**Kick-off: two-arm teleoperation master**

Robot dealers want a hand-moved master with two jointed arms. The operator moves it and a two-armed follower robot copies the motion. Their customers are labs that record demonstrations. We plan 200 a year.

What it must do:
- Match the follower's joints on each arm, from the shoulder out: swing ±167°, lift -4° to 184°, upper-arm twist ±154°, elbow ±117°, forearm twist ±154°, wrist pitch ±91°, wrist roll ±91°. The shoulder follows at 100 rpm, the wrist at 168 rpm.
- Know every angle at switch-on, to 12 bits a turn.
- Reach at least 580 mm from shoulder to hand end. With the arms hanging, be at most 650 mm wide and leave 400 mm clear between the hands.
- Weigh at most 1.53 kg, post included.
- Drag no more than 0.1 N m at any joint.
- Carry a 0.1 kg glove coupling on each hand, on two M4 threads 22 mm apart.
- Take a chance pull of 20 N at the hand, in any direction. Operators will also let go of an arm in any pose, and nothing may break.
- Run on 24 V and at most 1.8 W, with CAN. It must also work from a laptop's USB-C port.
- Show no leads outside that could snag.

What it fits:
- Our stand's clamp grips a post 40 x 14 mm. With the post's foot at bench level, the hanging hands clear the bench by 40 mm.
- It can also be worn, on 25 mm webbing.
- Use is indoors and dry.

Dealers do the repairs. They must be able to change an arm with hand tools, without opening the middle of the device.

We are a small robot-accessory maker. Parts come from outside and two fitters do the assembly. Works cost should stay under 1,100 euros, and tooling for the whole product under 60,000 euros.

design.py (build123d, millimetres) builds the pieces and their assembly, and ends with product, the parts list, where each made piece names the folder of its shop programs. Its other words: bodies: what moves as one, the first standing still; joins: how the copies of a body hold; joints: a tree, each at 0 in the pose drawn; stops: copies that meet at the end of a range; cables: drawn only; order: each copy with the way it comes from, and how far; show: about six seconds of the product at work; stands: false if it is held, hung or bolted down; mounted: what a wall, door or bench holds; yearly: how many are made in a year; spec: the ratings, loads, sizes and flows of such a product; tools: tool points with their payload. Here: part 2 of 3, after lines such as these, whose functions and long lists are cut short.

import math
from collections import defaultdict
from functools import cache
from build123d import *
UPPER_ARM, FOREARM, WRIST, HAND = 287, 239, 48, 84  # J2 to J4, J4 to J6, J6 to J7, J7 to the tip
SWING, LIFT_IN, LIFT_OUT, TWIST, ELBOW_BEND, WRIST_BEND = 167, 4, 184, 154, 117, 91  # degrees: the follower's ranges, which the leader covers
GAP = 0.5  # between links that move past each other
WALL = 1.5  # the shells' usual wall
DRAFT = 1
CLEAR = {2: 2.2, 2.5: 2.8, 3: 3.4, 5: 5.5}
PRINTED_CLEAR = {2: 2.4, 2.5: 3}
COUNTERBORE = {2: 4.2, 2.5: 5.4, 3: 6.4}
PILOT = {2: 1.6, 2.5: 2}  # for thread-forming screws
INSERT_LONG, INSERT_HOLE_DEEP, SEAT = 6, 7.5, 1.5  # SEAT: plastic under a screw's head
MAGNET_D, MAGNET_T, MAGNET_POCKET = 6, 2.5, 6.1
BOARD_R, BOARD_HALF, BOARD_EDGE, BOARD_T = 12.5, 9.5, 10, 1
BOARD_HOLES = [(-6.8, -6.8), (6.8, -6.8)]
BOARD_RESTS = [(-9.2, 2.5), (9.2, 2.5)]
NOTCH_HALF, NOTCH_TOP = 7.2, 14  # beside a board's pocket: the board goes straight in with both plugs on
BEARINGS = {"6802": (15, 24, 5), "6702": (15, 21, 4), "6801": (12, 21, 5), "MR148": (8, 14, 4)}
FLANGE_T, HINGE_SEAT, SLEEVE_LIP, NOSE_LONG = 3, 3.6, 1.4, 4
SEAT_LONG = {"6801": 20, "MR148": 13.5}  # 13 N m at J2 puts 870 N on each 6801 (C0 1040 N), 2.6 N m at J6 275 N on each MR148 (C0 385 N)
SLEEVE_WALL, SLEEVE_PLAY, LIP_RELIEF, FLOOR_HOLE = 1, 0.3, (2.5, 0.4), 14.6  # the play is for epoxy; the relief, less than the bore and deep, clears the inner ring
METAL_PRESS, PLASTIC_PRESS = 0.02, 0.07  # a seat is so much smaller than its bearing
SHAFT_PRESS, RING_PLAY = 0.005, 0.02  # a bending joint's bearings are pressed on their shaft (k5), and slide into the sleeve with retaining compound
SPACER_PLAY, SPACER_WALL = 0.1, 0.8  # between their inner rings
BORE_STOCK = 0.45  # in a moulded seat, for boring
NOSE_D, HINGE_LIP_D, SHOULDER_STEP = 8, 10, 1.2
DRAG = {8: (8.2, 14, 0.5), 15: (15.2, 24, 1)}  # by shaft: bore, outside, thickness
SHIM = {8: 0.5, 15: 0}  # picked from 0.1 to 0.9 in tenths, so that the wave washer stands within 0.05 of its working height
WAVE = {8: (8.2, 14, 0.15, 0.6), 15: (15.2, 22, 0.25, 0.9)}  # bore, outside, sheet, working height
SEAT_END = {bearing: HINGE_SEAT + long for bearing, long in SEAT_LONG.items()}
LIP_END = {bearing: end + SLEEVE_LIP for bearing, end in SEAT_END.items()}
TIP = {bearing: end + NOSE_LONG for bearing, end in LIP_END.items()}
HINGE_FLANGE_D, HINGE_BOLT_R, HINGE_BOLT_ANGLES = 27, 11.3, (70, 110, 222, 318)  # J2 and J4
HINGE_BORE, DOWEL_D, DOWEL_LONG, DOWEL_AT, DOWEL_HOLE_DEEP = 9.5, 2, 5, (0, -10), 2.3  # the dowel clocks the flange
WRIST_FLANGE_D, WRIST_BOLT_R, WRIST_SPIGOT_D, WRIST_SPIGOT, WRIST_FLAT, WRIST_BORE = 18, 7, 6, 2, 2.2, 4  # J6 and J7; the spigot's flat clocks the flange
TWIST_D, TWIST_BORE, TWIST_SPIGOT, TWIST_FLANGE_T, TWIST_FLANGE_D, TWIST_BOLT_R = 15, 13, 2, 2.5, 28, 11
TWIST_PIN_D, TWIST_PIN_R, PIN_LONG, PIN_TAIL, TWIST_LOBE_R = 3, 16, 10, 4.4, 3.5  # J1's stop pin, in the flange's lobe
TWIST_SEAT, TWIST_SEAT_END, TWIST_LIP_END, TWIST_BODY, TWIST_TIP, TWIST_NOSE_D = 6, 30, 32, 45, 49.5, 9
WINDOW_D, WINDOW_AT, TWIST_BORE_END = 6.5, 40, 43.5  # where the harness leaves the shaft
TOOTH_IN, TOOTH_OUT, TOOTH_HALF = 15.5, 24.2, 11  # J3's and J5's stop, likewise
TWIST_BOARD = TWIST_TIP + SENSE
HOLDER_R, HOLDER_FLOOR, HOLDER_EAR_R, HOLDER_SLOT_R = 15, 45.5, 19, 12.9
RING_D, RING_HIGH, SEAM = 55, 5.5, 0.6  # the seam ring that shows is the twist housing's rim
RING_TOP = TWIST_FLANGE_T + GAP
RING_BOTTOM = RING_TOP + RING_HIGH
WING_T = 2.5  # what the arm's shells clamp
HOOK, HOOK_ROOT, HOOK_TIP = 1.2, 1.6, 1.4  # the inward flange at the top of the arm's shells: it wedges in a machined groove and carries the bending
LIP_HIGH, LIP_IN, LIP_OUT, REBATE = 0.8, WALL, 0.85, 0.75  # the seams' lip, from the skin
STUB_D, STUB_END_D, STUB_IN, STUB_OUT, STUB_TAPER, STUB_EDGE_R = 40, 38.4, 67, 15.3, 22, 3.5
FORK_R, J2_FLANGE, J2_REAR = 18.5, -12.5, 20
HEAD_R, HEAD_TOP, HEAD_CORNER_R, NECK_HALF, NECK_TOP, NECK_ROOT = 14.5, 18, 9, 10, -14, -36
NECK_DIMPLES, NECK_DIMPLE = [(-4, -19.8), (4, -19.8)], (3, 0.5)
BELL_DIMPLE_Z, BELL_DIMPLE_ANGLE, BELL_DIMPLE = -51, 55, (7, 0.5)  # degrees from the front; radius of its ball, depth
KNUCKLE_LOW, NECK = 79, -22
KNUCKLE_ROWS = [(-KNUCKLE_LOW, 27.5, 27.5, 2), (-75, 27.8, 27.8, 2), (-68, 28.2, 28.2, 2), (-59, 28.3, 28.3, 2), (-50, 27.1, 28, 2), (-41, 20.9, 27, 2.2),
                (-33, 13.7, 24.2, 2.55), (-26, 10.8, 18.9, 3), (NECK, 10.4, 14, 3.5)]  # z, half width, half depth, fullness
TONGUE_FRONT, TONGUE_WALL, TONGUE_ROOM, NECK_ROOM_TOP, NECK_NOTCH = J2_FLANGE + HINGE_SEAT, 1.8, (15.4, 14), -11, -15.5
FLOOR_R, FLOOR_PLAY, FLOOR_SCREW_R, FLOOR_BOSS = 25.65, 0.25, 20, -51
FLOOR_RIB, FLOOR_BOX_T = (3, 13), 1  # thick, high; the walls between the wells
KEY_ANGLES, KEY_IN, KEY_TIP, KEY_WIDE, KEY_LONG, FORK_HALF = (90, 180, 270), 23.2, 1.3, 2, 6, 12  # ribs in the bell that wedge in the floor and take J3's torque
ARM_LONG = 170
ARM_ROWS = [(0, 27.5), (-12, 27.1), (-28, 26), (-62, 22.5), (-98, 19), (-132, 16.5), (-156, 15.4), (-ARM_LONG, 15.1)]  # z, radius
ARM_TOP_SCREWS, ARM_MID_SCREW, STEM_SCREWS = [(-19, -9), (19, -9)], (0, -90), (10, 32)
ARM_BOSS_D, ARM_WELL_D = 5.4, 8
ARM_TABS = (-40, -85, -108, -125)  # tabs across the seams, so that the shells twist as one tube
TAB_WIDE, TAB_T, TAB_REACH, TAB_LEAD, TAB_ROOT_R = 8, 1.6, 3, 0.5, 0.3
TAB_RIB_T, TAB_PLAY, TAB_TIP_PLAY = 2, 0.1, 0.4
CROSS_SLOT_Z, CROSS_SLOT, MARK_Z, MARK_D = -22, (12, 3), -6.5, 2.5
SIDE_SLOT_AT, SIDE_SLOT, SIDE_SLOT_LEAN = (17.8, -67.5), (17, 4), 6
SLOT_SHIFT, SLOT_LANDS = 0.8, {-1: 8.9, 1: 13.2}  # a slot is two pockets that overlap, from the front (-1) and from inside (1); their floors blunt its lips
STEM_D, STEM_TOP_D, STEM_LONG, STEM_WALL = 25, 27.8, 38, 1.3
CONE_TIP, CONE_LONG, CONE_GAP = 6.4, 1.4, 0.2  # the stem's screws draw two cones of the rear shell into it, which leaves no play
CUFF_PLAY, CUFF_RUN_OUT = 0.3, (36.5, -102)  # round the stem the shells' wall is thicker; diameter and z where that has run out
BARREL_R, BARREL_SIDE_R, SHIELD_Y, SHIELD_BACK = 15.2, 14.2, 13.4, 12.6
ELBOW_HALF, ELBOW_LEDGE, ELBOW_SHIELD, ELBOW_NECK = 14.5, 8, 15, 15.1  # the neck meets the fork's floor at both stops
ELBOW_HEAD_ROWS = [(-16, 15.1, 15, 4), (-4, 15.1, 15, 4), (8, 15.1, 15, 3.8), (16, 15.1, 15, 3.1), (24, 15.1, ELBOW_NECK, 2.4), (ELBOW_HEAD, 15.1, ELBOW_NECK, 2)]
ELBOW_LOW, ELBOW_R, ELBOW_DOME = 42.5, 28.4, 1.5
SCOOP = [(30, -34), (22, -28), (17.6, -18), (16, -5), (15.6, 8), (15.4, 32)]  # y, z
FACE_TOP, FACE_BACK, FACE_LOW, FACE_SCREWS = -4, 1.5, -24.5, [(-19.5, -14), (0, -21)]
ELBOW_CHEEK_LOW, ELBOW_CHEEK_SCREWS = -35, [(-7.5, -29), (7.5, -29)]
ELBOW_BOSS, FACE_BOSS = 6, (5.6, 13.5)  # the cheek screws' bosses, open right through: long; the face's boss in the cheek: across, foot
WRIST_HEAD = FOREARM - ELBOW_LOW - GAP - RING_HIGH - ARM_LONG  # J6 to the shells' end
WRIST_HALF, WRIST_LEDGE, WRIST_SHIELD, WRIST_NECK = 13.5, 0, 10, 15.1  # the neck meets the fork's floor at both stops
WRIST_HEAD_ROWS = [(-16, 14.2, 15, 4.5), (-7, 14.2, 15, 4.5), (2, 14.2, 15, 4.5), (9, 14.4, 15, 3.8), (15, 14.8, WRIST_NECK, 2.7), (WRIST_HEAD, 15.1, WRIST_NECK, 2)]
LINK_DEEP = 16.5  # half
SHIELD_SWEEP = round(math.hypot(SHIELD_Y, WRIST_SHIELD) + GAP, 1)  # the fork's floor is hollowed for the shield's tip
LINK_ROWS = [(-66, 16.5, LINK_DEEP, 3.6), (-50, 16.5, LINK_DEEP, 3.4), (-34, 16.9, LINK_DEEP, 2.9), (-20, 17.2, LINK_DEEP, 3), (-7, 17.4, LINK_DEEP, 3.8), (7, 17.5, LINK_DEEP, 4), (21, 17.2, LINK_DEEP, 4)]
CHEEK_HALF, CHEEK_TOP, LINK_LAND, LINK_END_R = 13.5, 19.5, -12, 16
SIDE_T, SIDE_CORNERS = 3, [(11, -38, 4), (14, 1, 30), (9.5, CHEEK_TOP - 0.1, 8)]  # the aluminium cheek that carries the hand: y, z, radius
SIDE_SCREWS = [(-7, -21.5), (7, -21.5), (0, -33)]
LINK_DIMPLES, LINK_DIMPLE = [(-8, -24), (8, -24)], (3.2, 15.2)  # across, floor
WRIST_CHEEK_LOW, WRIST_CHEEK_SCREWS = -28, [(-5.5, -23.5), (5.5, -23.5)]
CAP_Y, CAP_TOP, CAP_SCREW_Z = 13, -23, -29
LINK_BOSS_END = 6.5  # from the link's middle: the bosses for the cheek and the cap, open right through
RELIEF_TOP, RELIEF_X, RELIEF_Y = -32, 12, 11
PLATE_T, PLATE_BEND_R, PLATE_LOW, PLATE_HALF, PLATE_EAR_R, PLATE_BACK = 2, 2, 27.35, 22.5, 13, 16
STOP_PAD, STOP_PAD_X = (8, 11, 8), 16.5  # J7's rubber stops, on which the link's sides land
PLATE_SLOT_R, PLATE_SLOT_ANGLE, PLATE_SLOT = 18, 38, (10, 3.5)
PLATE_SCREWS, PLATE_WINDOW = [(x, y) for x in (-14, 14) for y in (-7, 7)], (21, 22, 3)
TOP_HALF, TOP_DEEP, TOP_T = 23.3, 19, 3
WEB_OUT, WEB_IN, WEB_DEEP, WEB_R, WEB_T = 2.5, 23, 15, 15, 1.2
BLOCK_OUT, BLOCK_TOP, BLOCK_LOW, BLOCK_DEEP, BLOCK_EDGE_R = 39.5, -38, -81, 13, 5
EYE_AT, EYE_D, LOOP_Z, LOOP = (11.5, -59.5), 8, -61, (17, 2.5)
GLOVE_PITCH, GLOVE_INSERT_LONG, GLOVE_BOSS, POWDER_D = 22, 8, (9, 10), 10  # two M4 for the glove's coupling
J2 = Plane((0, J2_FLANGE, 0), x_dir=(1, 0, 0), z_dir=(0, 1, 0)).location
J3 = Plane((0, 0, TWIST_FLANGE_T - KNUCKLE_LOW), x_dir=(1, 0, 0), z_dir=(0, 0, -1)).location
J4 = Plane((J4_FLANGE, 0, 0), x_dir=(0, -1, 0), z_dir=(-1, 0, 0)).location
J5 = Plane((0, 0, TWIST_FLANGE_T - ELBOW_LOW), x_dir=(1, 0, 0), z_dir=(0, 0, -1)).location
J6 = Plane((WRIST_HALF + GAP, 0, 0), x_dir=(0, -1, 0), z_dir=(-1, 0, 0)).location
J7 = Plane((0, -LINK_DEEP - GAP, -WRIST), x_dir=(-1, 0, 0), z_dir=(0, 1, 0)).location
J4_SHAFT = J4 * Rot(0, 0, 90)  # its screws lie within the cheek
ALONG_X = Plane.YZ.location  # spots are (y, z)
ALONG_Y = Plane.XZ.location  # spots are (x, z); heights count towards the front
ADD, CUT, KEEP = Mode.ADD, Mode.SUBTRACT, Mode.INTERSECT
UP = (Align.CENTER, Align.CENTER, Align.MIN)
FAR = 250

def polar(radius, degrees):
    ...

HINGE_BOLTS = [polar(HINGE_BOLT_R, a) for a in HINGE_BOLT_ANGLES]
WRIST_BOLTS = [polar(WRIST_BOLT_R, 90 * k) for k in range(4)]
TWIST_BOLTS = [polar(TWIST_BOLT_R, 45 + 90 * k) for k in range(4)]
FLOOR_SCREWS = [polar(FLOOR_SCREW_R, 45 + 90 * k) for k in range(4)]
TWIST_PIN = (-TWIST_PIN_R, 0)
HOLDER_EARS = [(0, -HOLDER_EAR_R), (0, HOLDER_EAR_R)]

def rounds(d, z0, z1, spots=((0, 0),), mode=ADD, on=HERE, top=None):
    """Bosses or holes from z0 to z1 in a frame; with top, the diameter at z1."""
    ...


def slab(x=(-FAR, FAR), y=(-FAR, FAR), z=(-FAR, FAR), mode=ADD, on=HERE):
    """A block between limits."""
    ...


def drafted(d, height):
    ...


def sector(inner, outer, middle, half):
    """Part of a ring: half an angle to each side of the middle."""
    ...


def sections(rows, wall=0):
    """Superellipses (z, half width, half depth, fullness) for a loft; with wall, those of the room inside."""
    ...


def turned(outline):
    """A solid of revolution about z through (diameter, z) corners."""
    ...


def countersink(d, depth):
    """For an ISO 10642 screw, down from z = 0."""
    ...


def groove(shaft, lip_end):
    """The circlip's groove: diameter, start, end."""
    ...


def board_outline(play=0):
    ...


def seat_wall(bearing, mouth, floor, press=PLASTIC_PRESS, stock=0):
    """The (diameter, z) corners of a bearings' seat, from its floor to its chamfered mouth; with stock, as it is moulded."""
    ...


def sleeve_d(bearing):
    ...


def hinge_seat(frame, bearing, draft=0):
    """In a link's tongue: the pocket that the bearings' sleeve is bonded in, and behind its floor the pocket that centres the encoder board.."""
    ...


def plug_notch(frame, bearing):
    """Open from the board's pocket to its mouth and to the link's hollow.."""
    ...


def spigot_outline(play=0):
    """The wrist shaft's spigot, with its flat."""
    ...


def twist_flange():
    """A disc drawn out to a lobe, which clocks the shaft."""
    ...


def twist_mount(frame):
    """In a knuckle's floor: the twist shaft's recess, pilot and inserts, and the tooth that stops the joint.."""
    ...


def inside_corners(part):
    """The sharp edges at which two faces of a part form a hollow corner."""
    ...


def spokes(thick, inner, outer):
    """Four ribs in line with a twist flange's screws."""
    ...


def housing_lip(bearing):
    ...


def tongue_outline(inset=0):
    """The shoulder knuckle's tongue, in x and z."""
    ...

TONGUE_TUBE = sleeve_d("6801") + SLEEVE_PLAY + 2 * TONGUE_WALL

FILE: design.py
def floor_keys(play=0):
    """Three ribs up the bell's wall, each ending in a wedge."""
    high, inside = KNUCKLE_LOW + NECK - 6, 2 * (KEY_IN - play)
    with BuildPart() as key:
        with BuildSketch(Plane.YZ.offset(KEY_IN - 2)):
            half = [(KEY_TIP / 2, 0), (KEY_WIDE / 2, KEY_LONG), (KEY_WIDE / 2 + high * math.tan(math.radians(DRAFT / 2)), high)]
            Polygon(*half, *[(-y, z) for y, z in half[::-1]], align=None)
        extrude(amount=RING_D / 2 - KEY_IN + 2)
        rounds(inside, 0, high, mode=CUT, top=drafted(inside, -high))
    return [Pos(0, 0, -KNUCKLE_LOW) * Rot(0, 0, angle) * key.part for angle in KEY_ANGLES]


@cache
def knuckle_room():
    """The hollow of the bell and the neck, drafted towards the mouth.."""
    mouth, low = 2 * (FLOOR_R + FLOOR_PLAY), NECK_ROOT + 1
    with BuildPart() as room:
        loft(sections(KNUCKLE_ROWS, WALL))
        rounds(mouth, -KNUCKLE_LOW, NECK - 3, mode=KEEP, top=drafted(mouth, -KNUCKLE_LOW - NECK + 3))
        with BuildSketch(Plane.XY.offset(low)):
            with Locations((0, (TONGUE_FRONT + J2_REAR) / 2)):
                RectangleRounded(2 * (NECK_HALF - WALL - 0.3), J2_REAR - TONGUE_FRONT - 2 * WALL, 1.5)
        extrude(amount=NECK_ROOM_TOP - low, taper=DRAFT)
        rounds(TONGUE_TUBE, -FAR, FAR, mode=CUT, on=ALONG_Y)
        with BuildSketch(Plane.XY.offset(NECK - 1)):  # a rib between the faces that meet the buffers
            with Locations((0, -3.5)):
                Rectangle(2 * NECK_HALF + 4, 1.4)
        extrude(amount=NECK_ROOM_TOP - NECK + 2, taper=-DRAFT, mode=CUT)
        add(floor_keys(), mode=CUT)
    return room.part


@cache
def make_shoulder_knuckle():
    """A bell under a tongue that is flush with the stub."""
    web = J2_FLANGE + LIP_END["6801"] + WALL
    with BuildPart() as knuckle:
        for face in (TONGUE_FRONT, J2_REAR):
            extrude(ALONG_Y * (tongue_outline() if face < 0 else Rot(0, 180, 0) * tongue_outline()), amount=abs(face), taper=DRAFT / 2)
        with BuildPart(mode=KEEP):
            rounds(STUB_END_D, -FAR, FAR, on=ALONG_X)
            slab(z=(-FAR, 0))
            rounds(2 * HEAD_R + 0.3, -J2_REAR, 0, on=ALONG_Y, top=drafted(2 * HEAD_R + 0.3, J2_REAR))  # round the encoder
        with BuildPart():
            bell = loft(sections(KNUCKLE_ROWS))
            with BuildSketch(Plane.YZ):
                Polygon((0, NECK - 0.1), (-RING_D, NECK - 2), (-RING_D, -FAR), (RING_D, -FAR), (RING_D, NECK - 2), align=None)
            extrude(amount=FAR, both=True, mode=KEEP)
        for side in (-1, 1):
            at, out = min(bell.find_intersection_points(Axis((0, 0, BELL_DIMPLE_Z), (*polar(1, 270 + side * BELL_DIMPLE_ANGLE), 0))), key=lambda hit: hit[0].Y)
            with Locations(at + out * (BELL_DIMPLE[0] - BELL_DIMPLE[1])):
                Sphere(BELL_DIMPLE[0], mode=CUT)
        rounds(NECK_DIMPLE[0] - 0.4, -TONGUE_FRONT - NECK_DIMPLE[1], -TONGUE_FRONT, NECK_DIMPLES, CUT, ALONG_Y, top=NECK_DIMPLE[0])
        with BuildPart(mode=CUT):
            add(knuckle_room())
            rounds(ARM_BOSS_D, FLOOR_BOSS, NECK, FLOOR_SCREWS, CUT, top=drafted(ARM_BOSS_D, NECK - FLOOR_BOSS))
            rounds(PILOT[2.5], FLOOR_BOSS, FLOOR_BOSS + 9.5, FLOOR_SCREWS, top=PILOT[2.5] - 0.2)
        with BuildSketch(Plane.XZ.offset(-TONGUE_FRONT)):  # over the bearings
            add(sector(TONGUE_TUBE / 2, TONGUE_ROOM[0], 90, 48))
        extrude(amount=-TONGUE_ROOM[1], taper=DRAFT / 2, mode=CUT)
        with BuildSketch(Plane.XZ.offset(-J2_REAR)):  # beside the encoder board, and open below it for its plugs
            Circle(HEAD_R - TONGUE_WALL + 0.2)
            Rectangle(FAR, FAR, align=(Align.CENTER, Align.MAX))
            add(tongue_outline(TONGUE_WALL), mode=KEEP)
            with Locations((0, NECK_NOTCH)):
                Rectangle(FAR, 23, align=(Align.CENTER, Align.MIN), mode=KEEP)
            with Locations(*[(math.copysign(BOARD_HALF + 2.5, x), -y) for x, y in BOARD_RESTS]):  # ribs that centre it
                Rectangle(6, TONGUE_WALL, mode=CUT)
        extrude(amount=J2_REAR - web, taper=DRAFT, mode=CUT)
        hinge_seat(J2, "6801", DRAFT / 2)
    return knuckle.part


@cache
def make_shoulder_floor():
    """Closes the bell and carries J3's shaft."""
    box = 2 * FLOOR_SCREWS[0][0]
    with BuildPart() as floor:
        rounds(2 * FLOOR_R, -KNUCKLE_LOW, WALL - KNUCKLE_LOW)
        rounds(ARM_WELL_D - 0.4, -KNUCKLE_LOW, FLOOR_BOSS, FLOOR_SCREWS)
        with BuildSketch(Plane.XY.offset(-KNUCKLE_LOW)):
            Rectangle(box + FLOOR_BOX_T, box + FLOOR_BOX_T)
            Rectangle(box - FLOOR_BOX_T, box - FLOOR_BOX_T, mode=CUT)
        extrude(amount=KNUCKLE_LOW + FLOOR_BOSS - 8)
        with BuildSketch(Plane.XY.offset(-KNUCKLE_LOW)):
            for angle in KEY_ANGLES:
                add(sector(box / 2, FLOOR_R - 0.1, angle, FORK_HALF))
        extrude(amount=KEY_LONG)
        extrude(J3 * spokes(FLOOR_RIB[0], TWIST_BOLT_R + 2.5, FLOOR_SCREW_R), amount=-FLOOR_RIB[1])
        twist_mount(J3)
        add(floor_keys(FLOOR_PLAY), mode=CUT)
        rounds(COUNTERBORE[2.5], -KNUCKLE_LOW, FLOOR_BOSS - SEAT, FLOOR_SCREWS, CUT)
        rounds(PRINTED_CLEAR[2.5], -KNUCKLE_LOW, FLOOR_BOSS, FLOOR_SCREWS, CUT)
    return floor.part


# ================================================================ arms
def arm_profile(inset):
    return Edge.make_spline([(radius - inset, 0, z) for z, radius in ARM_ROWS])


def arm_half(side, inset=0):
    """The front (-1) or rear (1) half of a long link as a solid."""
    curve = arm_profile(inset)
    outline = Wire([curve, *Wire.make_polygon([curve @ 1, (0, 0, -ARM_LONG), (0, 0, 0), curve @ 0], close=False).edges()])
    with BuildPart() as half:
        revolve(Rot(0, 0, 90 - 90 * side) * Face(outline), axis=Axis.Z, revolution_arc=180)
    return half.part


def arm_bands(outer, inner):
    """The two strips along the shells' seam, between two insets."""
    band = Face.make_surface_from_curves(arm_profile(outer), arm_profile(inner))
    return [band, Rot(0, 0, 180) * band]


ARM_STEM_SCREWS = [(0, z - ARM_LONG) for z in STEM_SCREWS]
ARM_SCREWS = [*ARM_TOP_SCREWS, ARM_MID_SCREW, *ARM_STEM_SCREWS]
HOOK_D = 2 * (ARM_ROWS[0][1] - WALL - HOOK)


def arm_room(side):
    """The hollow of one shell."""
    spread = HOOK_D + 2 * HOOK + 0.2
    with BuildPart() as room:
        add(arm_half(side, WALL))
        add(turned([(0, 0), (HOOK_D, 0), (HOOK_D, -HOOK_TIP), (spread, -HOOK_ROOT), (spread, CUFF_RUN_OUT[1]), CUFF_RUN_OUT,
                    (STEM_TOP_D + CUFF_PLAY, STEM_LONG - ARM_LONG), (STEM_D + CUFF_PLAY, -ARM_LONG), (0, -ARM_LONG)]), mode=KEEP)
    return room.part


def seam_tab():
    """On the rear shell: it reaches across the seam, inside the front shell's lip. x runs along the seam, y inwards from the wall, z to the rear.."""
    step = LIP_HIGH + 0.2
    with BuildPart() as tab:
        with BuildSketch(Plane.XY.offset(-TAB_REACH)):
            Rectangle(TAB_WIDE, 2 * TAB_T)
        extrude(amount=TAB_REACH + RING_D / 2, taper=-DRAFT / 2)
        chamfer(tab.edges().group_by(Axis.Z)[0].filter_by(Axis.Y), TAB_LEAD)
        with BuildSketch(Plane.YZ) as relief:
            Polygon((TAB_PLAY, step), (-2 * TAB_T, step), (-2 * TAB_T, -TAB_REACH), (TAB_TIP_PLAY, -TAB_REACH), align=None)
            fillet(relief.vertices().sort_by_distance((TAB_PLAY, step, 0))[0], TAB_ROOT_R)
        extrude(amount=TAB_WIDE, both=True, mode=CUT)
    return tab.part


def tab_ribs():
    """On the front shell: the two ribs that a tab lies between, in the tab's frame.."""
    with BuildPart() as ribs:
        with BuildSketch():
            with GridLocations(drafted(TAB_WIDE, TAB_REACH / 2) + 2 * TAB_PLAY + TAB_RIB_T, 0, 2, 1):
                Rectangle(TAB_RIB_T, 2 * TAB_T)
        extrude(amount=-RING_D / 2, taper=-DRAFT / 2)
    return ribs.part


def seam_lock(side):
    """The ribs or the tabs of one shell, along the inner edges of its seams.."""
    room, frames = arm_room(1), []
    for z in ARM_TABS:
        at, out = max(room.find_intersection_points(Axis((0, 0, z), (1, 0, 0))), key=lambda hit: hit[0].X)
        frames += [Plane((way * at.X, 0, z), x_dir=(out.Z, 0, -way * out.X), z_dir=(0, 1, 0)) for way in (-1, 1)]
    with BuildPart() as lock:
        with Locations(*frames):
            add(seam_tab() if side > 0 else tab_ribs())
        with BuildPart(mode=KEEP):
            add(arm_half(side, WALL / 2))
            slab(y=(0, -side * FAR))
    return lock.part


def arm_shell(side):
    """What both shells start from: the skin, with an inward flange and the seam's chamfer at its top, and a cuff round the stem."""
    add(arm_half(side))
    add(arm_room(side), mode=CUT)
    add(turned([(RING_D - 1, 0.1), (RING_D + 1, 0.1), (RING_D + 1, -0.9)]), mode=CUT)


def side_slots(way):
    """The side slots' pockets from the front (-1) or from inside (1)."""
    with BuildPart() as slots:
        for side in (-1, 1):
            with BuildSketch(Plane.XZ.offset(SLOT_LANDS[way])):
                with Locations((side * (SIDE_SLOT_AT[0] - way * SLOT_SHIFT), SIDE_SLOT_AT[1])):
                    SlotOverall(*SIDE_SLOT, rotation=90 - side * SIDE_SLOT_LEAN)
            extrude(amount=-way * 10, taper=-3 * DRAFT)
    return slots.part


@cache
def make_arm_front():
    with BuildPart() as shell:
        arm_shell(-1)
        extrude(arm_bands(LIP_OUT, LIP_IN), amount=LIP_HIGH, dir=(0, 1, 0))
        add(seam_lock(-1))
        with BuildPart():  # screw bosses
            rounds(ARM_BOSS_D - 0.4, WING_T / 2, RING_D / 2, ARM_SCREWS, on=ALONG_Y, top=drafted(ARM_BOSS_D - 0.4, RING_D / 2))
            rounds(PILOT[2.5] + 0.1, WING_T / 2, RING_D / 2, ARM_SCREWS, CUT, ALONG_Y, top=PILOT[2.5] - 0.4)
            add(arm_half(-1, WALL / 2), mode=KEEP)
        with BuildSketch(Plane.XZ.offset(ARM_ROWS[2][1] - 4)):
            with Locations((0, CROSS_SLOT_Z)):
                SlotOverall(*CROSS_SLOT)
        extrude(amount=6, mode=CUT)
        for way in SLOT_LANDS:
            add(side_slots(way), mode=CUT)
        rounds(MARK_D, ARM_ROWS[1][1] - 3, RING_D, [(0, MARK_Z)], CUT, ALONG_Y)
    return shell.part


def arm_well_foot(spot):
    """Where a rear boss ends: on a wing, or on the front boss."""
    return -WING_T / 2 if spot == ARM_MID_SCREW else WING_T / 2


@cache
def make_arm_rear():
    reach = RING_D / 2
    with BuildPart() as shell:
        arm_shell(1)
        extrude(arm_bands(REBATE, WALL + 2 * HOOK), amount=LIP_HIGH + 0.2, dir=(0, 1, 0), mode=CUT)
        add(seam_lock(1))
        with BuildPart():
            rounds(drafted(ARM_WELL_D, reach), -reach, -WING_T / 2, [*ARM_TOP_SCREWS, ARM_MID_SCREW], on=ALONG_Y, top=ARM_WELL_D)
            rounds(drafted(ARM_WELL_D, reach), -reach, -WING_T / 2 - CONE_LONG, ARM_STEM_SCREWS, on=ALONG_Y, top=ARM_WELL_D)
            rounds(ARM_WELL_D, -WING_T / 2 - CONE_LONG, -WING_T / 2, ARM_STEM_SCREWS, on=ALONG_Y, top=CONE_TIP)
            add(arm_half(1, WALL / 2), mode=KEEP)
        rounds(ARM_WELL_D, -WING_T / 2, WING_T / 2, [ARM_MID_SCREW], on=ALONG_Y, top=ARM_WELL_D - 0.1)
        for spot in ARM_SCREWS:
            rounds(drafted(COUNTERBORE[2.5], reach), -reach, -arm_well_foot(spot) - SEAT, [spot], CUT, ALONG_Y, top=COUNTERBORE[2.5])
        rounds(CLEAR[2.5], -reach, WING_T, ARM_SCREWS, CUT, ALONG_Y)
    return shell.part


TWIST_TUBE_D, TWIST_WEB = 25, TWIST_SEAT + 1.7
SKIRT_D, SKIRT_BORE, SKIRT_END, SKIRT_GROOVE_D = RING_D - 2 * WALL - 0.4, 46.4, RING_BOTTOM + 3.6, HOOK_D - 0.2
WING_HOLES = [(x, RING_BOTTOM - z) for x, z in ARM_TOP_SCREWS]
WALL_ROUND, WEB_ROUND, ROOT_ROUND = 1, 0.9, 0.4  # inside corners: between walls, on the web, and at the roots of lugs and bosses
CUP_WALL, CUP_ROUND = 1, 0.6  # the encoder holder


@cache
def make_twist_housing(machined=True):
    """J3's and J5's bearing housing, in the joint's frame. Only its rim shows."""
    lip, lug_half = housing_lip("6702") + 1, 180 - TWIST - TOOTH_HALF
    seat = seat_wall("6702", TWIST_SEAT, TWIST_SEAT_END, stock=0 if machined else BORE_STOCK)
    level = lambda z: inside_corners(housing.part).filter_by(lambda e: abs((e @ 0).Z - z) + abs((e @ 1).Z - z) < 0.01)
    with BuildPart() as housing:
        add(turned([(lip, TWIST_LIP_END), (lip, TWIST_SEAT_END), *seat, (RING_D - 5.2, TWIST_SEAT), (RING_D - 4.6, RING_TOP),
                    (RING_D - 2 * SEAM, RING_TOP), (RING_D - 0.1, RING_TOP + SEAM), (RING_D, RING_BOTTOM - SEAM), (RING_D - 2 * SEAM, RING_BOTTOM),
                    (SKIRT_D, RING_BOTTOM), (SKIRT_D - 0.2, SKIRT_END), (SKIRT_BORE, SKIRT_END), (SKIRT_BORE - 0.2, TWIST_WEB),
                    (TWIST_TUBE_D, TWIST_WEB), (TWIST_TUBE_D - 0.8, TWIST_LIP_END)]))
        fillet(level(TWIST_SEAT), WEB_ROUND)
        with BuildSketch(Plane.XY.offset(RING_TOP)):  # the lug that the knuckle's tooth meets
            add(sector(TOOTH_IN, RING_D / 2 - 1.5, 180, lug_half))
            with BuildSketch(mode=CUT) as hollow:
                add(sector(TOOTH_IN + 2, TOOTH_OUT - 0.4, 180, lug_half - 7))
                fillet(hollow.vertices(), WALL_ROUND)
        extrude(amount=TWIST_SEAT - RING_TOP)
        fillet(level(TWIST_SEAT), ROOT_ROUND)
        with BuildSketch(Plane.XY.offset(TWIST_SEAT + 1)):  # the wings that the shells clamp
            with Locations((-17.6, 0), (17.6, 0)):
                Rectangle(12, WING_T + 0.18)
        extrude(amount=15, taper=DRAFT / 2)
        with BuildSketch(Plane.XY.offset(TWIST_SEAT + 1)) as posts:  # ribs and posts for the encoder holder
            with Locations((0, -15), (0, 15)):
                Rectangle(1.6, 7.4)
            with Locations(*HOLDER_EARS):
                Circle(2.2)
            fillet(posts.vertices().filter_by(lambda v: abs(v.X) < 1 and abs(v.Y) > TWIST_TUBE_D / 2), WALL_ROUND)
        extrude(amount=TWIST_LIP_END - TWIST_SEAT - 1, taper=DRAFT / 2)
        for way in (-1, 1):
            slab((-0.7, 0.7), (way * HOLDER_EAR_R, way * (SKIRT_BORE / 2 + 0.5)), (TWIST_SEAT + 1, SKIRT_END))
        fillet(inside_corners(housing.part).filter_by(lambda e: (e @ 0.5).Z > TWIST_WEB and abs((e % 0.5).Z) > 0.9), WALL_ROUND)
        fillet(level(TWIST_WEB), WEB_ROUND)
        rounds(PILOT[2], TWIST_LIP_END - 8, TWIST_LIP_END, HOLDER_EARS, CUT)
        if machined:
            add(turned([(d, RING_BOTTOM + z) for d, z in ((SKIRT_GROOVE_D, 0), (RING_D, 0), (RING_D, HOOK_ROOT), (SKIRT_GROOVE_D, HOOK_ROOT))]), mode=CUT)
            rounds(CLEAR[2.5], -WING_T, WING_T, WING_HOLES, CUT, ALONG_Y)
    return housing.part


@cache
def make_encoder_holder():
    """A cup over the harness's coil that carries a twist joint's board, in the joint's frame.."""
    floor = HOLDER_FLOOR + SEAT
    with BuildPart() as holder:
        rounds(2 * (HOLDER_R + CUP_WALL) + 0.4, TWIST_LIP_END, floor, top=2 * (HOLDER_R + CUP_WALL) - 0.1)
        fillet(holder.edges().group_by(Axis.Z)[-1], CUP_ROUND + CUP_WALL)
        with BuildSketch(Plane.XY.offset(TWIST_LIP_END)):
            RectangleRounded(6, 2 * HOLDER_EAR_R + 6, 2)
        extrude(amount=SEAT)
        fillet(inside_corners(holder.part).group_by(Axis.Z)[-1], CUP_ROUND)
        rounds(2 * HOLDER_R + 0.4, TWIST_LIP_END, HOLDER_FLOOR, mode=CUT, top=2 * HOLDER_R - 0.1)
        fillet(inside_corners(holder.part).group_by(Axis.Z)[-1], CUP_ROUND)
        rounds(4.4, floor, TWIST_BOARD, BOARD_HOLES, top=4.2)
        rounds(2.4, floor, TWIST_BOARD, BOARD_RESTS, top=2.2)
        fillet(inside_corners(holder.part).group_by(Axis.Z)[-1], ROOT_ROUND)
        rounds(TWIST_NOSE_D + 2, HOLDER_FLOOR, floor, mode=CUT)
        with BuildSketch(Plane.XY.offset(floor)) as slot:  # for the harness
            add(sector(HOLDER_SLOT_R - 1.7, HOLDER_SLOT_R + 1.7, 0, 28))
            fillet(slot.vertices(), CUP_ROUND)
        extrude(amount=-SEAT - CUP_ROUND, mode=CUT)
        rounds(PILOT[2], HOLDER_FLOOR, TWIST_BOARD, BOARD_HOLES, CUT)
        rounds(CLEAR[2], TWIST_LIP_END, floor, HOLDER_EARS, CUT)
    return holder.part


def head_room(frame, half, bearing, top):
    """The hollow round a head's bearings and in its neck.."""
    with BuildPart() as room:
        with BuildSketch(Plane.YZ.offset(WALL - half)):
            Circle(BARREL_SIDE_R - WALL)
            Rectangle(2 * (BARREL_SIDE_R - WALL), top, align=(Align.CENTER, Align.MIN))
        extrude(amount=2 * (half - WALL))
        with BuildSketch(Plane.XY.offset(-BARREL_R)):
            RectangleRounded(2 * (half - WALL), 2 * (BARREL_SIDE_R - WALL), 9)
        extrude(amount=FAR, mode=KEEP)
        slab(y=(-FAR, WALL - SHIELD_BACK), z=(-FAR, BOARD_R), mode=CUT)
        rounds(sleeve_d(bearing) + SLEEVE_PLAY + 2 * WALL, 0, FAR, mode=CUT, on=frame)
        rounds(2 * BARREL_R, 0, HINGE_SEAT + 3.8, mode=CUT, on=frame)
        with BuildPart(mode=CUT):  # the wall round the board, open over its plugs
            rounds(2 * BARREL_R, LIP_END[bearing], FAR, on=frame)
            slab((-NOTCH_HALF, NOTCH_HALF), (BOARD_EDGE, FAR), (LIP_END[bearing] + WALL, FAR), CUT, frame)
    return room.part


def arm_head(rows, half, cheek_r, ledge, shield):
    """The end of a long link: a barrel with a flat shield at the front, and the stem that the shells clamp."""
    seam = rows[-1][0]
    loft(sections(rows))
    with BuildPart() as barrel:
        with BuildSketch():
            with BuildLine():
                ThreePointArc((-half, BARREL_SIDE_R), (0, BARREL_R), (half, BARREL_SIDE_R))
                Polyline((half, BARREL_SIDE_R), (half, 0), (-half, 0), (-half, BARREL_SIDE_R))
            make_face()
        revolve(axis=Axis.X)
        slab(z=(0, FAR))
    add(barrel.part, mode=KEEP)
    rounds(2 * cheek_r, half, FAR, mode=CUT, on=ALONG_X)
    rounds(2 * cheek_r, -FAR, -half, mode=CUT, on=ALONG_X)
    slab(y=(-FAR, -SHIELD_BACK), z=(-FAR, ledge), mode=CUT)
    with BuildSketch(Plane.XZ.offset(SHIELD_Y)) as face:
        with Locations((0, ledge)):
            Ellipse(half - 0.7, shield)
            Rectangle(FAR, FAR, align=(Align.CENTER, Align.MAX), mode=KEEP)
    extrude(face.sketch, amount=-3.5)
    top, screws = seam + STEM_LONG, [(0, seam + z) for z in STEM_SCREWS]
    add(turned([(0, seam), (STEM_D, seam), (STEM_TOP_D, top), (0, top)]))
    neck, waist, foot = 2 * (half - WALL - 0.2), STEM_D - 2 * WALL - 1, WING_T / 2
    boss, well, spread = ARM_BOSS_D + 0.4, ARM_WELL_D + 0.8, (ARM_WELL_D - CONE_TIP) / CONE_LONG
    with BuildPart() as bore:
        add(turned([(0, 13.5), (neck, 13.5), (neck, seam - 3.5), (waist, seam - 1), (waist, seam + 2), (STEM_D - 2 * STEM_WALL, seam + 4), (STEM_TOP_D - 2 * STEM_WALL, top), (0, top)]))
        slab(y=(-STEM_WALL / 2, STEM_WALL / 2), z=(screws[0][1] - 4, FAR), mode=CUT)
        rounds(boss + 2.2, 0, FAR, screws, CUT, ALONG_Y)  # a tube round each boss ties the web to the wall
        rounds(well + 2.2, -FAR, 0, screws, CUT, ALONG_Y)
    add(bore.part, mode=CUT)
    rounds(boss, foot, FAR, screws, CUT, ALONG_Y)
    for spot in screws:
        add(ALONG_Y * Pos(*spot) * turned([(0, CONE_GAP - foot), (CONE_TIP - CONE_GAP * spread, CONE_GAP - foot), (well, -foot - (well - CONE_TIP) / spread), (well, -FAR), (0, -FAR)]), mode=CUT)
    rounds(PRINTED_CLEAR[2.5], -WING_T, WING_T, screws, CUT, ALONG_Y)


@cache
def make_elbow_head():
    with BuildPart() as head:
        arm_head(ELBOW_HEAD_ROWS, ELBOW_HALF, ELBOW_R, ELBOW_LEDGE, ELBOW_SHIELD)
        add(head_room(J4, ELBOW_HALF, "6801", ELBOW_R - 3), mode=CUT)
        hinge_seat(J4, "6801")
        plug_notch(J4, "6801")
    return head.part


@cache
def make_wrist_head():
    with BuildPart() as head:
        arm_head(WRIST_HEAD_ROWS, WRIST_HALF, math.hypot(WRIST_HEAD, WRIST_NECK), WRIST_LEDGE, WRIST_SHIELD)  # its flats run out at the seam
        rounds(WRIST_FLANGE_D + 0.6, 0, HINGE_SEAT, mode=CUT, on=J6)
        add(head_room(J6, WRIST_HALF, "MR148", CHEEK_TOP - 3), mode=CUT)
        hinge_seat(J6, "MR148")
        plug_notch(J6, "MR148")
    return head.part

# ================================================================ elbow
def scoop_outline(inset):
    """The elbow from the side: scooped at the front and the rear."""
    with BuildSketch(Plane.YZ) as outline:
        with BuildLine():
            rear = [(y - inset * min(1, (z + 40) / 24), z - inset * max(0, min(1, -(z + 5) / 24))) for y, z in SCOOP]
            front = [(-y, z) for y, z in rear]
            Spline(*rear)
            Spline(*front)
            Line(rear[-1], front[-1])
            Polyline(rear[0], (rear[0][0], -FAR), (front[0][0], -FAR), front[0])
        make_face()
    return outline.sketch


def fork_room(half, floor, corner, bend, barrel):
    """What a long link sweeps between two cheeks."""
    with BuildPart() as room:
        for way in (-1, 1):
            with BuildSketch(Plane.XY.rotated((way * bend, 0, 0))):
                RectangleRounded(2 * half, 2 * floor, corner)
            extrude(amount=4 * floor)
        slab((-half, half), z=(-floor / 3, FAR))
        rounds(2 * barrel, -half, half, on=ALONG_X)
    return room.part


@cache
def elbow_body(inset=0):
    r = ELBOW_R - inset
    with BuildPart() as body:
        with BuildSketch(Plane.YZ):
            with BuildLine():
                Polyline((0, ELBOW_DOME + r), (0, inset - ELBOW_LOW), (RING_D / 2 - inset, inset - ELBOW_LOW))
                TangentArc((r, -20), (RING_D / 2 - inset, inset - ELBOW_LOW), tangent=(0, -1))
                Line((r, -20), (r, ELBOW_DOME))
                TangentArc((r, ELBOW_DOME), (0, ELBOW_DOME + r), tangent=(0, 1))
            make_face()
        revolve(axis=Axis.Z)
        extrude(scoop_outline(inset), amount=FAR, both=True, mode=KEEP)
        add(fork_room(ELBOW_HALF + GAP + inset, ELBOW_NECK + inset, 7.5 + inset, ELBOW_BEND, BARREL_R + GAP + inset), mode=CUT)
    return body.part


def cheek_room(side, start, wall):
    """The hollow in one of the elbow's cheeks.."""
    with BuildPart() as room:
        with Locations((0, 0, ELBOW_DOME)):
            Sphere(ELBOW_R - wall)
        rounds(2 * (ELBOW_R - wall - 0.3), -ELBOW_LOW, ELBOW_DOME)
        with BuildSketch(Plane.YZ.offset(side * start)):
            with Locations((0, -7)):
                SlotOverall(52, 26, rotation=90)
        extrude(amount=side * FAR, mode=KEEP)
    return room.part


def face_zone(play=0):
    """What the elbow's face takes of the knuckle."""
    half = ELBOW_HALF + GAP
    with BuildPart() as zone:
        slab(y=(-FAR, 0), z=(SCOOP[0][1] - WALL, FACE_TOP + play))
        extrude(scoop_outline(WALL + play), amount=FAR, both=True, mode=CUT)
        with BuildSketch(Plane.YZ):
            Polygon((-FACE_BACK, 0), (-ELBOW_R, 0), (-ELBOW_R, SCOOP[0][1]), (-9, FACE_LOW - play), (-FACE_BACK, FACE_LOW - play), align=None)
        extrude(amount=half, both=True)
        rounds(FACE_BOSS[0] + 2 * play, FACE_BOSS[1], FAR, FACE_SCREWS[:1], on=ALONG_Y)
    return zone.part


FACE_SEATS = [15, FACE_BACK + SEAT]  # under the two screws' heads
FORK_LAND = BARREL_R - 4  # where the fork's round corners end on a land
ELBOW_CHEEK_SEAT = ELBOW_HALF + GAP + SEAT


@cache
def make_elbow_face():
    with BuildPart() as face:
        add(elbow_body())
        add(face_zone(), mode=KEEP)
        slab((-ELBOW_HALF - GAP, ELBOW_HALF + GAP), (-FORK_LAND, 0), (0, FAR), CUT, Rot(ELBOW_BEND, 0, 0))
        for spot, seat in zip(FACE_SCREWS, FACE_SEATS):
            rounds(CLEAR[2], 0, FAR, [spot], CUT, ALONG_Y)
            rounds(COUNTERBORE[2], seat, FAR, [spot], CUT, ALONG_Y)
    return face.part


@cache
def make_elbow_knuckle():
    half = ELBOW_HALF + GAP
    with BuildPart() as knuckle:
        add(elbow_body())
        with BuildPart(mode=CUT):  # hollow below the fork
            rounds(RING_D - 2 * WALL, WALL - ELBOW_LOW, -20)
            with BuildSketch(Plane.YZ):
                Polygon((-26, -ELBOW_LOW), (26, -ELBOW_LOW), (26, -35.5), (8, FACE_LOW - WALL), (-8, FACE_LOW - WALL), (-26, -35.5), align=None)
            extrude(amount=FAR, both=True, mode=KEEP)
            extrude(J5 * Pos(0, 0, TWIST_FLANGE_T) * spokes(2.2, TWIST_BOLT_R + 2.5, RING_D / 2), amount=-ELBOW_LOW, mode=CUT)
            slab(x=(-FAR, WALL - half), z=(ELBOW_CHEEK_LOW - WALL, FAR), mode=CUT)
            rounds(4.6, -FAR, ELBOW_BOSS - half, ELBOW_CHEEK_SCREWS, CUT, ALONG_X)
            add(cheek_room(1, half + 2.5, WALL + 0.5))
            rounds(HINGE_FLANGE_D + 5, -FAR, FAR, mode=CUT, on=J4)  # solid round the flange
            slab(z=(0, FAR), mode=CUT)
        twist_mount(J5)
        add(face_zone(0.1), mode=CUT)
        slab(x=(-FAR, -half), z=(ELBOW_CHEEK_LOW, FAR), mode=CUT)
        slab((-half, 0), (0, FORK_LAND), (0, FAR), CUT, Rot(-ELBOW_BEND, 0, 0))
        rounds(HINGE_FLANGE_D + 0.4, 0, HINGE_SEAT, mode=CUT, on=J4)
        rounds(PRINTED_CLEAR[2], -FAR, 0, HINGE_BOLTS, CUT, J4_SHAFT)
        rounds(COUNTERBORE[2], -FAR, -2, HINGE_BOLTS, CUT, J4_SHAFT)
        rounds(DOWEL_D + 0.1, -DOWEL_HOLE_DEEP, 0, [DOWEL_AT], CUT, J4_SHAFT)
        rounds(PILOT[2], -half, ELBOW_BOSS - half, ELBOW_CHEEK_SCREWS, CUT, ALONG_X)
        rounds(PILOT[2], FACE_BACK - 5.5, FACE_BACK, FACE_SCREWS[1:], CUT, ALONG_Y)
        slab((-half, -6), (-3.2, 3.2), (-33, -23), CUT)  # the harness's way in from the cheek
        rounds(5, ELBOW_CHEEK_LOW - WALL - 0.5, ELBOW_CHEEK_LOW, [(-half - 5.5, y) for y in (-7.5, 7.5)], CUT)  # let the powder out
    return knuckle.part


@cache
def make_elbow_cheek():
    """The hollow cheek that the harness runs down."""
    half = ELBOW_HALF + GAP
    with BuildPart() as cheek:
        add(elbow_body())
        slab(x=(-FAR, -half), z=(ELBOW_CHEEK_LOW + 0.1, FAR), mode=KEEP)
        with BuildPart(mode=CUT):
            add(cheek_room(-1, half, WALL))
            rounds(6.6, -FAR, 0, ELBOW_CHEEK_SCREWS, CUT, ALONG_X)
            rounds(5, 7, FAR, FACE_SCREWS[:1], CUT, ALONG_Y)
            rounds(FACE_BOSS[0] + 2.4, FACE_BOSS[1] - WALL, FAR, FACE_SCREWS[:1], CUT, ALONG_Y)  # the floor under the face's boss
        add(face_zone(0.1), mode=CUT)
        rounds(CLEAR[2], -FAR, 0, ELBOW_CHEEK_SCREWS, CUT, ALONG_X)
        rounds(COUNTERBORE[2], -FAR, -ELBOW_CHEEK_SEAT, ELBOW_CHEEK_SCREWS, CUT, ALONG_X)
        rounds(PILOT[2], 8, FAR, FACE_SCREWS[:1], CUT, ALONG_Y)
    return cheek.part


# ================================================================ wrist and hand
@cache
def link_body():
    """The wrist link's outer shape."""
    with BuildPart() as body:
        loft(sections(LINK_ROWS))
        with BuildSketch(Plane.YZ):  # the cheeks' outline
            Ellipse(CHEEK_HALF, CHEEK_TOP)
            Polygon((-CHEEK_HALF, 0), (-CHEEK_HALF - 0.5, -9), (-LINK_DEEP - 1, -16), (-LINK_DEEP - 1, -FAR), (LINK_DEEP + 1, -FAR), (LINK_DEEP + 1, -16), (CHEEK_HALF + 0.5, -9), (CHEEK_HALF, 0), align=None)
        extrude(amount=FAR, both=True, mode=KEEP)
        with BuildSketch(Plane.XZ):  # round about J7
            with Locations((0, -WRIST)):
                Circle(LINK_END_R)
                Rectangle(FAR, FAR, align=(Align.CENTER, Align.MIN))
        extrude(amount=FAR, both=True, mode=KEEP)
        add(fork_room(WRIST_HALF + GAP, WRIST_NECK, 6, WRIST_BEND, SHIELD_SWEEP), mode=CUT)
        for side in (-1, 1):
            slab((side * RELIEF_X, side * FAR), (-FAR, -RELIEF_Y), (-FAR, RELIEF_TOP), CUT)
    return body.part


WRIST_CHEEK_SEAT = WRIST_HALF + GAP + 1.2


@cache
def make_wrist_link():
    half, floor = WRIST_HALF + GAP, LIP_END["MR148"]
    with BuildPart() as link:
        add(link_body())
        slab(x=(-FAR, -half), z=(WRIST_CHEEK_LOW, FAR), mode=CUT)
        slab(z=(LINK_LAND, FAR), mode=CUT)
        slab(y=(CAP_Y, FAR), z=(-FAR, CAP_TOP), mode=CUT)
        rounds(LINK_DIMPLE[0], LINK_DIMPLE[1], FAR, LINK_DIMPLES, CUT, ALONG_Y)
        rounds(WRIST_FLANGE_D + 0.6, 0, HINGE_SEAT, mode=CUT, on=J7)
        hinge_seat(J7, "MR148")
        with BuildPart(mode=CUT):  # hollow round the bearings and above them
            loft(sections(LINK_ROWS, WALL))
            with BuildPart(mode=KEEP):
                slab((WALL - half, half - WALL), (-RELIEF_Y - 2.5, CAP_Y - WALL), (-WRIST + BOARD_EDGE + 3.5, -SHIELD_SWEEP - WALL))
                rounds(2 * (LINK_END_R - WALL), HINGE_SEAT + 2, floor, on=J7)
                slab((WALL - half, half - WALL), (0, LINK_END_R), (HINGE_SEAT + 2, floor), on=J7)
            slab(y=(-FAR, WALL - RELIEF_Y), z=(-FAR, RELIEF_TOP + WALL), mode=CUT)
            slab(x=(half - WALL, FAR), mode=CUT)
            rounds(sleeve_d("MR148") + SLEEVE_PLAY + 2 * WALL, 0, floor + WALL, mode=CUT, on=J7)
            rounds(4.6, -half, -LINK_BOSS_END, WRIST_CHEEK_SCREWS, CUT, ALONG_X)
            rounds(7.5, half - INSERT_LONG - 0.5, half, SIDE_SCREWS, CUT, ALONG_X)
            rounds(4.6, -CAP_Y, -LINK_BOSS_END, [(0, CAP_SCREW_Z)], CUT, ALONG_Y)
        plug_notch(J7, "MR148")
        slab((-half, -10), (-2.8, 2.8), (WRIST_CHEEK_LOW + 1, 0), CUT)  # the harness's way in from the cheek
        rounds(PILOT[2], -half, -LINK_BOSS_END, WRIST_CHEEK_SCREWS, CUT, ALONG_X)
        rounds(4, half - INSERT_LONG - 0.5, half, SIDE_SCREWS, CUT, ALONG_X)
        rounds(PILOT[2], -CAP_Y, -LINK_BOSS_END, [(0, CAP_SCREW_Z)], CUT, ALONG_Y)
        slab(x=(half, FAR), z=(SIDE_CORNERS[0][1] - 0.3, FAR), mode=CUT)  # the side plate's seat
    return link.part


def side_outline():
    """The wrist's side plate, in y and z."""
    with BuildSketch() as outline:
        Polygon(*[(y, z) for y, z, _ in SIDE_CORNERS], *[(-y, z) for y, z, _ in SIDE_CORNERS[::-1]], align=None)
        for y, z, radius in SIDE_CORNERS:
            fillet(outline.vertices().filter_by(lambda v: math.dist((abs(v.X), v.Y), (y, z)) < 0.01), radius)
        add(spigot_outline(0.1), mode=CUT)
    return outline.sketch


@cache
def make_wrist_side():
    """The cheek that J6's shaft is screwed to."""
    with BuildPart() as side:
        extrude(side_outline(), amount=SIDE_T)
        for d, spots in ((2, WRIST_BOLTS), (3, SIDE_SCREWS)):
            with Locations(*[(y, z, SIDE_T) for y, z in spots]):
                add(countersink(d, SIDE_T), mode=CUT)
    return side.part


@cache
def make_wrist_cheek():
    half = WRIST_HALF + GAP
    with BuildPart() as cheek:
        add(link_body())
        slab(x=(-FAR, -half), z=(WRIST_CHEEK_LOW + 0.1, FAR), mode=KEEP)
        with BuildSketch(Plane.YZ.offset(-half)):  # the harness's channel
            Circle(7)
            with Locations((0, -12)):
                SlotOverall(26, 4.4, rotation=90)
        extrude(amount=-2.2, mode=CUT)
        rounds(CLEAR[2], -FAR, 0, WRIST_CHEEK_SCREWS, CUT, ALONG_X)
        rounds(COUNTERBORE[2], -FAR, -WRIST_CHEEK_SEAT, WRIST_CHEEK_SCREWS, CUT, ALONG_X)
    return cheek.part


@cache
def make_wrist_cap():
    """Closes J7's encoder pocket.."""
    with BuildPart() as cap:
        add(link_body())
        slab(y=(CAP_Y, FAR), z=(-FAR, CAP_TOP - 0.1), mode=KEEP)
        rim = board_outline() - board_outline(-1.2)
        extrude(J7 * Pos(0, 0, CAP_Y + LINK_DEEP + GAP) * rim, amount=-2)
        rounds(CLEAR[2], -FAR, 0, [(0, CAP_SCREW_Z)], CUT, ALONG_Y)
        rounds(COUNTERBORE[2], -FAR, -CAP_Y - SEAT, [(0, CAP_SCREW_Z)], CUT, ALONG_Y)
    return cap.part


PLATE_FRONT = -LINK_DEEP - GAP - PLATE_T
PLATE_BEND_Z = PLATE_T + PLATE_BEND_R - PLATE_LOW


def plate_ear():
    """The wrist plate's upright, in x and z: its flanks run into the round."""
    corner = Vector(PLATE_HALF, PLATE_BEND_Z + 2)
    x, z = polar(PLATE_EAR_R, math.degrees(math.atan2(corner.Y, corner.X) + math.acos(PLATE_EAR_R / corner.length)))
    with BuildSketch() as ear:
        with BuildLine():
            Polyline((-x, z), (-PLATE_HALF, corner.Y), (-PLATE_HALF, PLATE_BEND_Z), (PLATE_HALF, PLATE_BEND_Z), corner, (x, z))
            ThreePointArc((x, z), (0, PLATE_EAR_R), (-x, z))
        make_face()
        for side in (-1, 1):
            with Locations(polar(PLATE_SLOT_R, 270 + side * PLATE_SLOT_ANGLE)):
                SlotOverall(*PLATE_SLOT, rotation=side * PLATE_SLOT_ANGLE, mode=CUT)
        add(spigot_outline(0.1), mode=CUT)
    return ear.sketch


@cache
def make_wrist_plate():
    knee = PLATE_FRONT + PLATE_T + PLATE_BEND_R
    with BuildPart() as plate:
        extrude(ALONG_Y * Pos(0, 0, -PLATE_FRONT) * plate_ear(), amount=-PLATE_T)
        extrude(ALONG_X * Pos(knee, PLATE_BEND_Z) * sector(PLATE_BEND_R, PLATE_BEND_R + PLATE_T, 225, 45), amount=PLATE_HALF, both=True)
        with BuildSketch(Plane.XY.offset(-PLATE_LOW)) as foot:
            with Locations((0, knee)):
                Rectangle(2 * PLATE_HALF, PLATE_BACK - knee, align=(Align.CENTER, Align.MIN))
            fillet(foot.vertices().group_by(Axis.Y)[-1], 4)
            RectangleRounded(*PLATE_WINDOW, mode=CUT)
        extrude(amount=PLATE_T)
        rounds(2, -PLATE_LOW, PLATE_T - PLATE_LOW, PLATE_SCREWS, CUT)
        with Locations(*[ALONG_Y * Pos(x, z, -PLATE_FRONT) for x, z in WRIST_BOLTS]):
            add(countersink(2, PLATE_T), mode=CUT)
    return plate.part


@cache
def make_stop_pad():
    """J7's stop, of 50 Shore A.."""
    with BuildPart() as pad:
        Box(*STOP_PAD, align=UP)
    return pad.part


GLOVE_HOLES = [(0, (BLOCK_TOP + BLOCK_LOW + way * GLOVE_PITCH) / 2) for way in (-1, 1)]


@cache
def make_hand_bracket():
    """A channel under the wrist plate with the block that the glove couples to; one piece serves both hands."""
    under = -PLATE_LOW - TOP_T
    with BuildPart() as bracket:
        with BuildSketch(Plane.XZ) as web:
            Polygon((-TOP_HALF + 4, under + 1), (-TOP_HALF + 4, under), (WEB_OUT, under - 2), (WEB_OUT, -HAND), (WEB_IN, -HAND), (WEB_IN, under + 1), align=None)
            fillet(web.vertices().filter_by(lambda v: v.X == WEB_OUT and v.Y > -HAND), WEB_R)
            fillet(web.vertices().group_by(Axis.Y)[0], 3)
        extrude(amount=WEB_DEEP, both=True)
        slab((-FAR, WEB_IN - WEB_T), (WEB_T - WEB_DEEP, WEB_DEEP - WEB_T), (-FAR, under), CUT)
        with BuildSketch(Plane.XY.offset(under)):
            RectangleRounded(2 * TOP_HALF, 2 * TOP_DEEP, 4)
            RectangleRounded(*PLATE_WINDOW, mode=CUT)
        extrude(amount=TOP_T)
        with BuildPart() as block:
            with BuildSketch(Plane.YZ.offset(WEB_IN - 1)):
                with Locations((0, (BLOCK_TOP + BLOCK_LOW) / 2)):
                    RectangleRounded(2 * BLOCK_DEEP, BLOCK_TOP - BLOCK_LOW, BLOCK_EDGE_R)
            extrude(amount=BLOCK_OUT - WEB_IN + 1)
            fillet(block.edges().group_by(Axis.X)[-1], 2.5)
        with BuildSketch(Plane.YZ.offset(WEB_IN)):  # hollow
            with Locations((0, (BLOCK_TOP + BLOCK_LOW) / 2)):
                RectangleRounded(2 * (BLOCK_DEEP - WEB_T), BLOCK_TOP - BLOCK_LOW - 2 * WEB_T, BLOCK_EDGE_R - WEB_T)
        extrude(amount=BLOCK_OUT - WEB_IN - 2, mode=CUT)
        boss_end = BLOCK_OUT - GLOVE_BOSS[1]  # bosses for the glove's inserts, ribbed to the block's sides
        rounds(GLOVE_BOSS[0], boss_end, BLOCK_OUT - 1, GLOVE_HOLES, on=ALONG_X)
        for _, z in GLOVE_HOLES:
            slab((boss_end, BLOCK_OUT - 1.5), (WEB_T / 2 - BLOCK_DEEP, BLOCK_DEEP - WEB_T / 2), (z - WEB_T / 2, z + WEB_T / 2))
        rounds(5, boss_end, BLOCK_OUT, GLOVE_HOLES, CUT, ALONG_X)
        rounds(POWDER_D, WEB_IN - WEB_T, WEB_IN, GLOVE_HOLES, CUT, ALONG_X)  # let the powder out
        with BuildSketch(Plane.XZ):  # for the hand strap
            with Locations((WEB_IN + LOOP[1] / 2 + 0.1, LOOP_Z)):
                SlotOverall(*LOOP, rotation=90)
        extrude(amount=FAR, both=True, mode=CUT)
        rounds(EYE_D, 0, FAR, [EYE_AT], CUT, ALONG_Y)
        rounds(PRINTED_CLEAR[2], under, -PLATE_LOW, PLATE_SCREWS, CUT)
    return bracket.part


# ================================================================ shafts and washers
def journal(bearing):
    """The diameter that a bending joint's bearings are pressed on."""
    return BEARINGS[bearing][0] + SHAFT_PRESS


def grooved(shaft, lip_end, over=0):
    d, start, end = groove(shaft, lip_end)
    return [(shaft + over, start), (d, start), (d, end), (shaft + over, end)]


def magnet_end(d, tip):
    return [(d, tip - 0.3), (d - 0.6, tip), (MAGNET_POCKET, tip), (MAGNET_POCKET, tip - MAGNET_T), (0, tip - MAGNET_T)]


def shaft_shoulder(d, flange, seat):
    return [(d + SHOULDER_STEP, flange), (d + SHOULDER_STEP, seat), (d, seat)]


@cache
def make_hinge_shaft():
    d, step = journal("6801"), SEAT_END["6801"]
    with BuildPart() as shaft:
        add(turned([(0, 0), (HINGE_FLANGE_D - 0.6, 0), (HINGE_FLANGE_D, 0.3), (HINGE_FLANGE_D, FLANGE_T), *shaft_shoulder(d, FLANGE_T, HINGE_SEAT),
                    (d, step - 0.3), (d - 0.6, step), (NOSE_D, step), *grooved(NOSE_D, LIP_END["6801"]), *magnet_end(NOSE_D, TIP["6801"])]))
        rounds(HINGE_BORE, 0, step - 2, mode=CUT)
        rounds(2, 0, FLANGE_T, HINGE_BOLTS, CUT)
        rounds(DOWEL_D - METAL_PRESS, 0, FLANGE_T, [DOWEL_AT], CUT)
    return shaft.part


@cache
def make_wrist_shaft():
    d = journal("MR148")
    with BuildPart() as shaft:
        add(turned([(0, -WRIST_SPIGOT), (WRIST_SPIGOT_D - 0.6, -WRIST_SPIGOT), (WRIST_SPIGOT_D, 0.3 - WRIST_SPIGOT), (WRIST_SPIGOT_D, 0), (WRIST_FLANGE_D, 0), (WRIST_FLANGE_D, FLANGE_T),
                    *shaft_shoulder(d, FLANGE_T, HINGE_SEAT), *grooved(NOSE_D, LIP_END["MR148"], SHAFT_PRESS), *magnet_end(d, TIP["MR148"])]))
        slab(y=(-FAR, -WRIST_FLAT), z=(-FAR, 0), mode=CUT)
        rounds(WRIST_BORE, FLANGE_T, TIP["MR148"], mode=CUT)
        rounds(2, 0, FLANGE_T, WRIST_BOLTS, CUT)
    return shaft.part


@cache
def make_sleeve(bearing):
    """A bending joint's bearing seat and lip, in the joint's frame."""
    d, end, lip = sleeve_d(bearing), SEAT_END[bearing], LIP_END[bearing]
    seat, relief = BEARINGS[bearing][1] + RING_PLAY, BEARINGS[bearing][1] - LIP_RELIEF[0]
    with BuildPart() as sleeve:
        add(turned([(d, HINGE_SEAT), (d, lip - 0.3), (d - 0.6, lip), (HINGE_LIP_D, lip), (HINGE_LIP_D, end + LIP_RELIEF[1]), (relief, end + LIP_RELIEF[1]), (relief, end),
                    (seat, end), (seat, HINGE_SEAT + 0.3), (seat + 0.6, HINGE_SEAT)]))
    return sleeve.part


@cache
def make_twist_shaft():
    with BuildPart() as shaft:
        add(turned([(0, -TWIST_SPIGOT), (TWIST_D - 0.6, -TWIST_SPIGOT), (TWIST_D, 0.3 - TWIST_SPIGOT), (TWIST_D, TWIST_FLANGE_T), *shaft_shoulder(TWIST_D, TWIST_FLANGE_T, TWIST_SEAT),
                    *grooved(TWIST_D, TWIST_LIP_END), (TWIST_D, TWIST_BODY - 0.5), (TWIST_D - 1, TWIST_BODY), (TWIST_NOSE_D, TWIST_BODY), *magnet_end(TWIST_NOSE_D, TWIST_TIP)]))
        extrude(twist_flange(), amount=TWIST_FLANGE_T)
        rounds(TWIST_BORE, -TWIST_SPIGOT, TWIST_BORE_END, mode=CUT)
        rounds(WINDOW_D, -TWIST_D, 0, [(0, WINDOW_AT)], CUT, ALONG_X)
        rounds(CLEAR[3], 0, TWIST_FLANGE_T, TWIST_BOLTS, CUT)
        rounds(TWIST_PIN_D - METAL_PRESS, 0, TWIST_FLANGE_T, [TWIST_PIN], CUT)
    return shaft.part


def spacer_sizes(bearing):
    """Bore, outside and length of the tube between a bending joint's inner rings, or a twist joint's outer rings."""
    bore, outside, width = BEARINGS[bearing]
    if bearing in SEAT_LONG:
        return bore + SPACER_PLAY, bore + SPACER_PLAY + 2 * SPACER_WALL, SEAT_LONG[bearing] - 2 * width
    return outside - 2, outside - 0.15, TWIST_SEAT_END - TWIST_SEAT - 2 * width


@cache
def make_spacer(bearing):
    bore, outside, length = spacer_sizes(bearing)
    with BuildPart() as spacer:
        rounds(outside, 0, length)
        rounds(bore, 0, length, mode=CUT)
    return spacer.part


@cache
def make_drag_washer(shaft):
    bore, outside, thick = DRAG[shaft]
    with BuildPart() as washer:
        rounds(outside, 0, thick)
        rounds(bore, 0, thick, mode=CUT)
    return washer.part


@cache
def make_encoder_board():
    with BuildPart() as board:
        extrude(board_outline(), amount=BOARD_T)
        rounds(CLEAR[2], 0, BOARD_T, BOARD_HOLES, CUT)
    return board.part


# ================================================================ bought parts
@cache
def make_bearing_ring(bearing, outer):
    bore, outside, width = BEARINGS[bearing]
    split = bore + (outside - bore) * 0.34
    low, high = (split + 0.2, outside) if outer else (bore, split)
    with BuildPart() as ring:
        rounds(high, 0, width)
        rounds(low, 0, width, mode=CUT)
        edges = ring.edges().filter_by(GeomType.CIRCLE).group_by(SortBy.RADIUS)
        chamfer(edges[-1] if outer else edges[0], 0.2)
    return ring.part


@cache
def make_wave_washer(shaft):
    bore, outside, sheet, high = WAVE[shaft]
    wave = lambda d: Edge.make_spline([(*polar(d / 2, a), (high - sheet) / 2 * (1 + math.cos(math.radians(3 * a)))) for a in range(0, 360, 10)], periodic=True)
    with BuildPart() as washer:
        extrude(Face.make_surface_from_curves(wave(bore), wave(outside)), amount=sheet, dir=(0, 0, 1))
    return washer.part


@cache
def make_shim(shaft):
    with BuildPart() as shim:
        rounds(DRAG[shaft][1], 0, SHIM[shaft])
        rounds(shaft + 0.1, 0, SHIM[shaft], mode=CUT)
    return shim.part
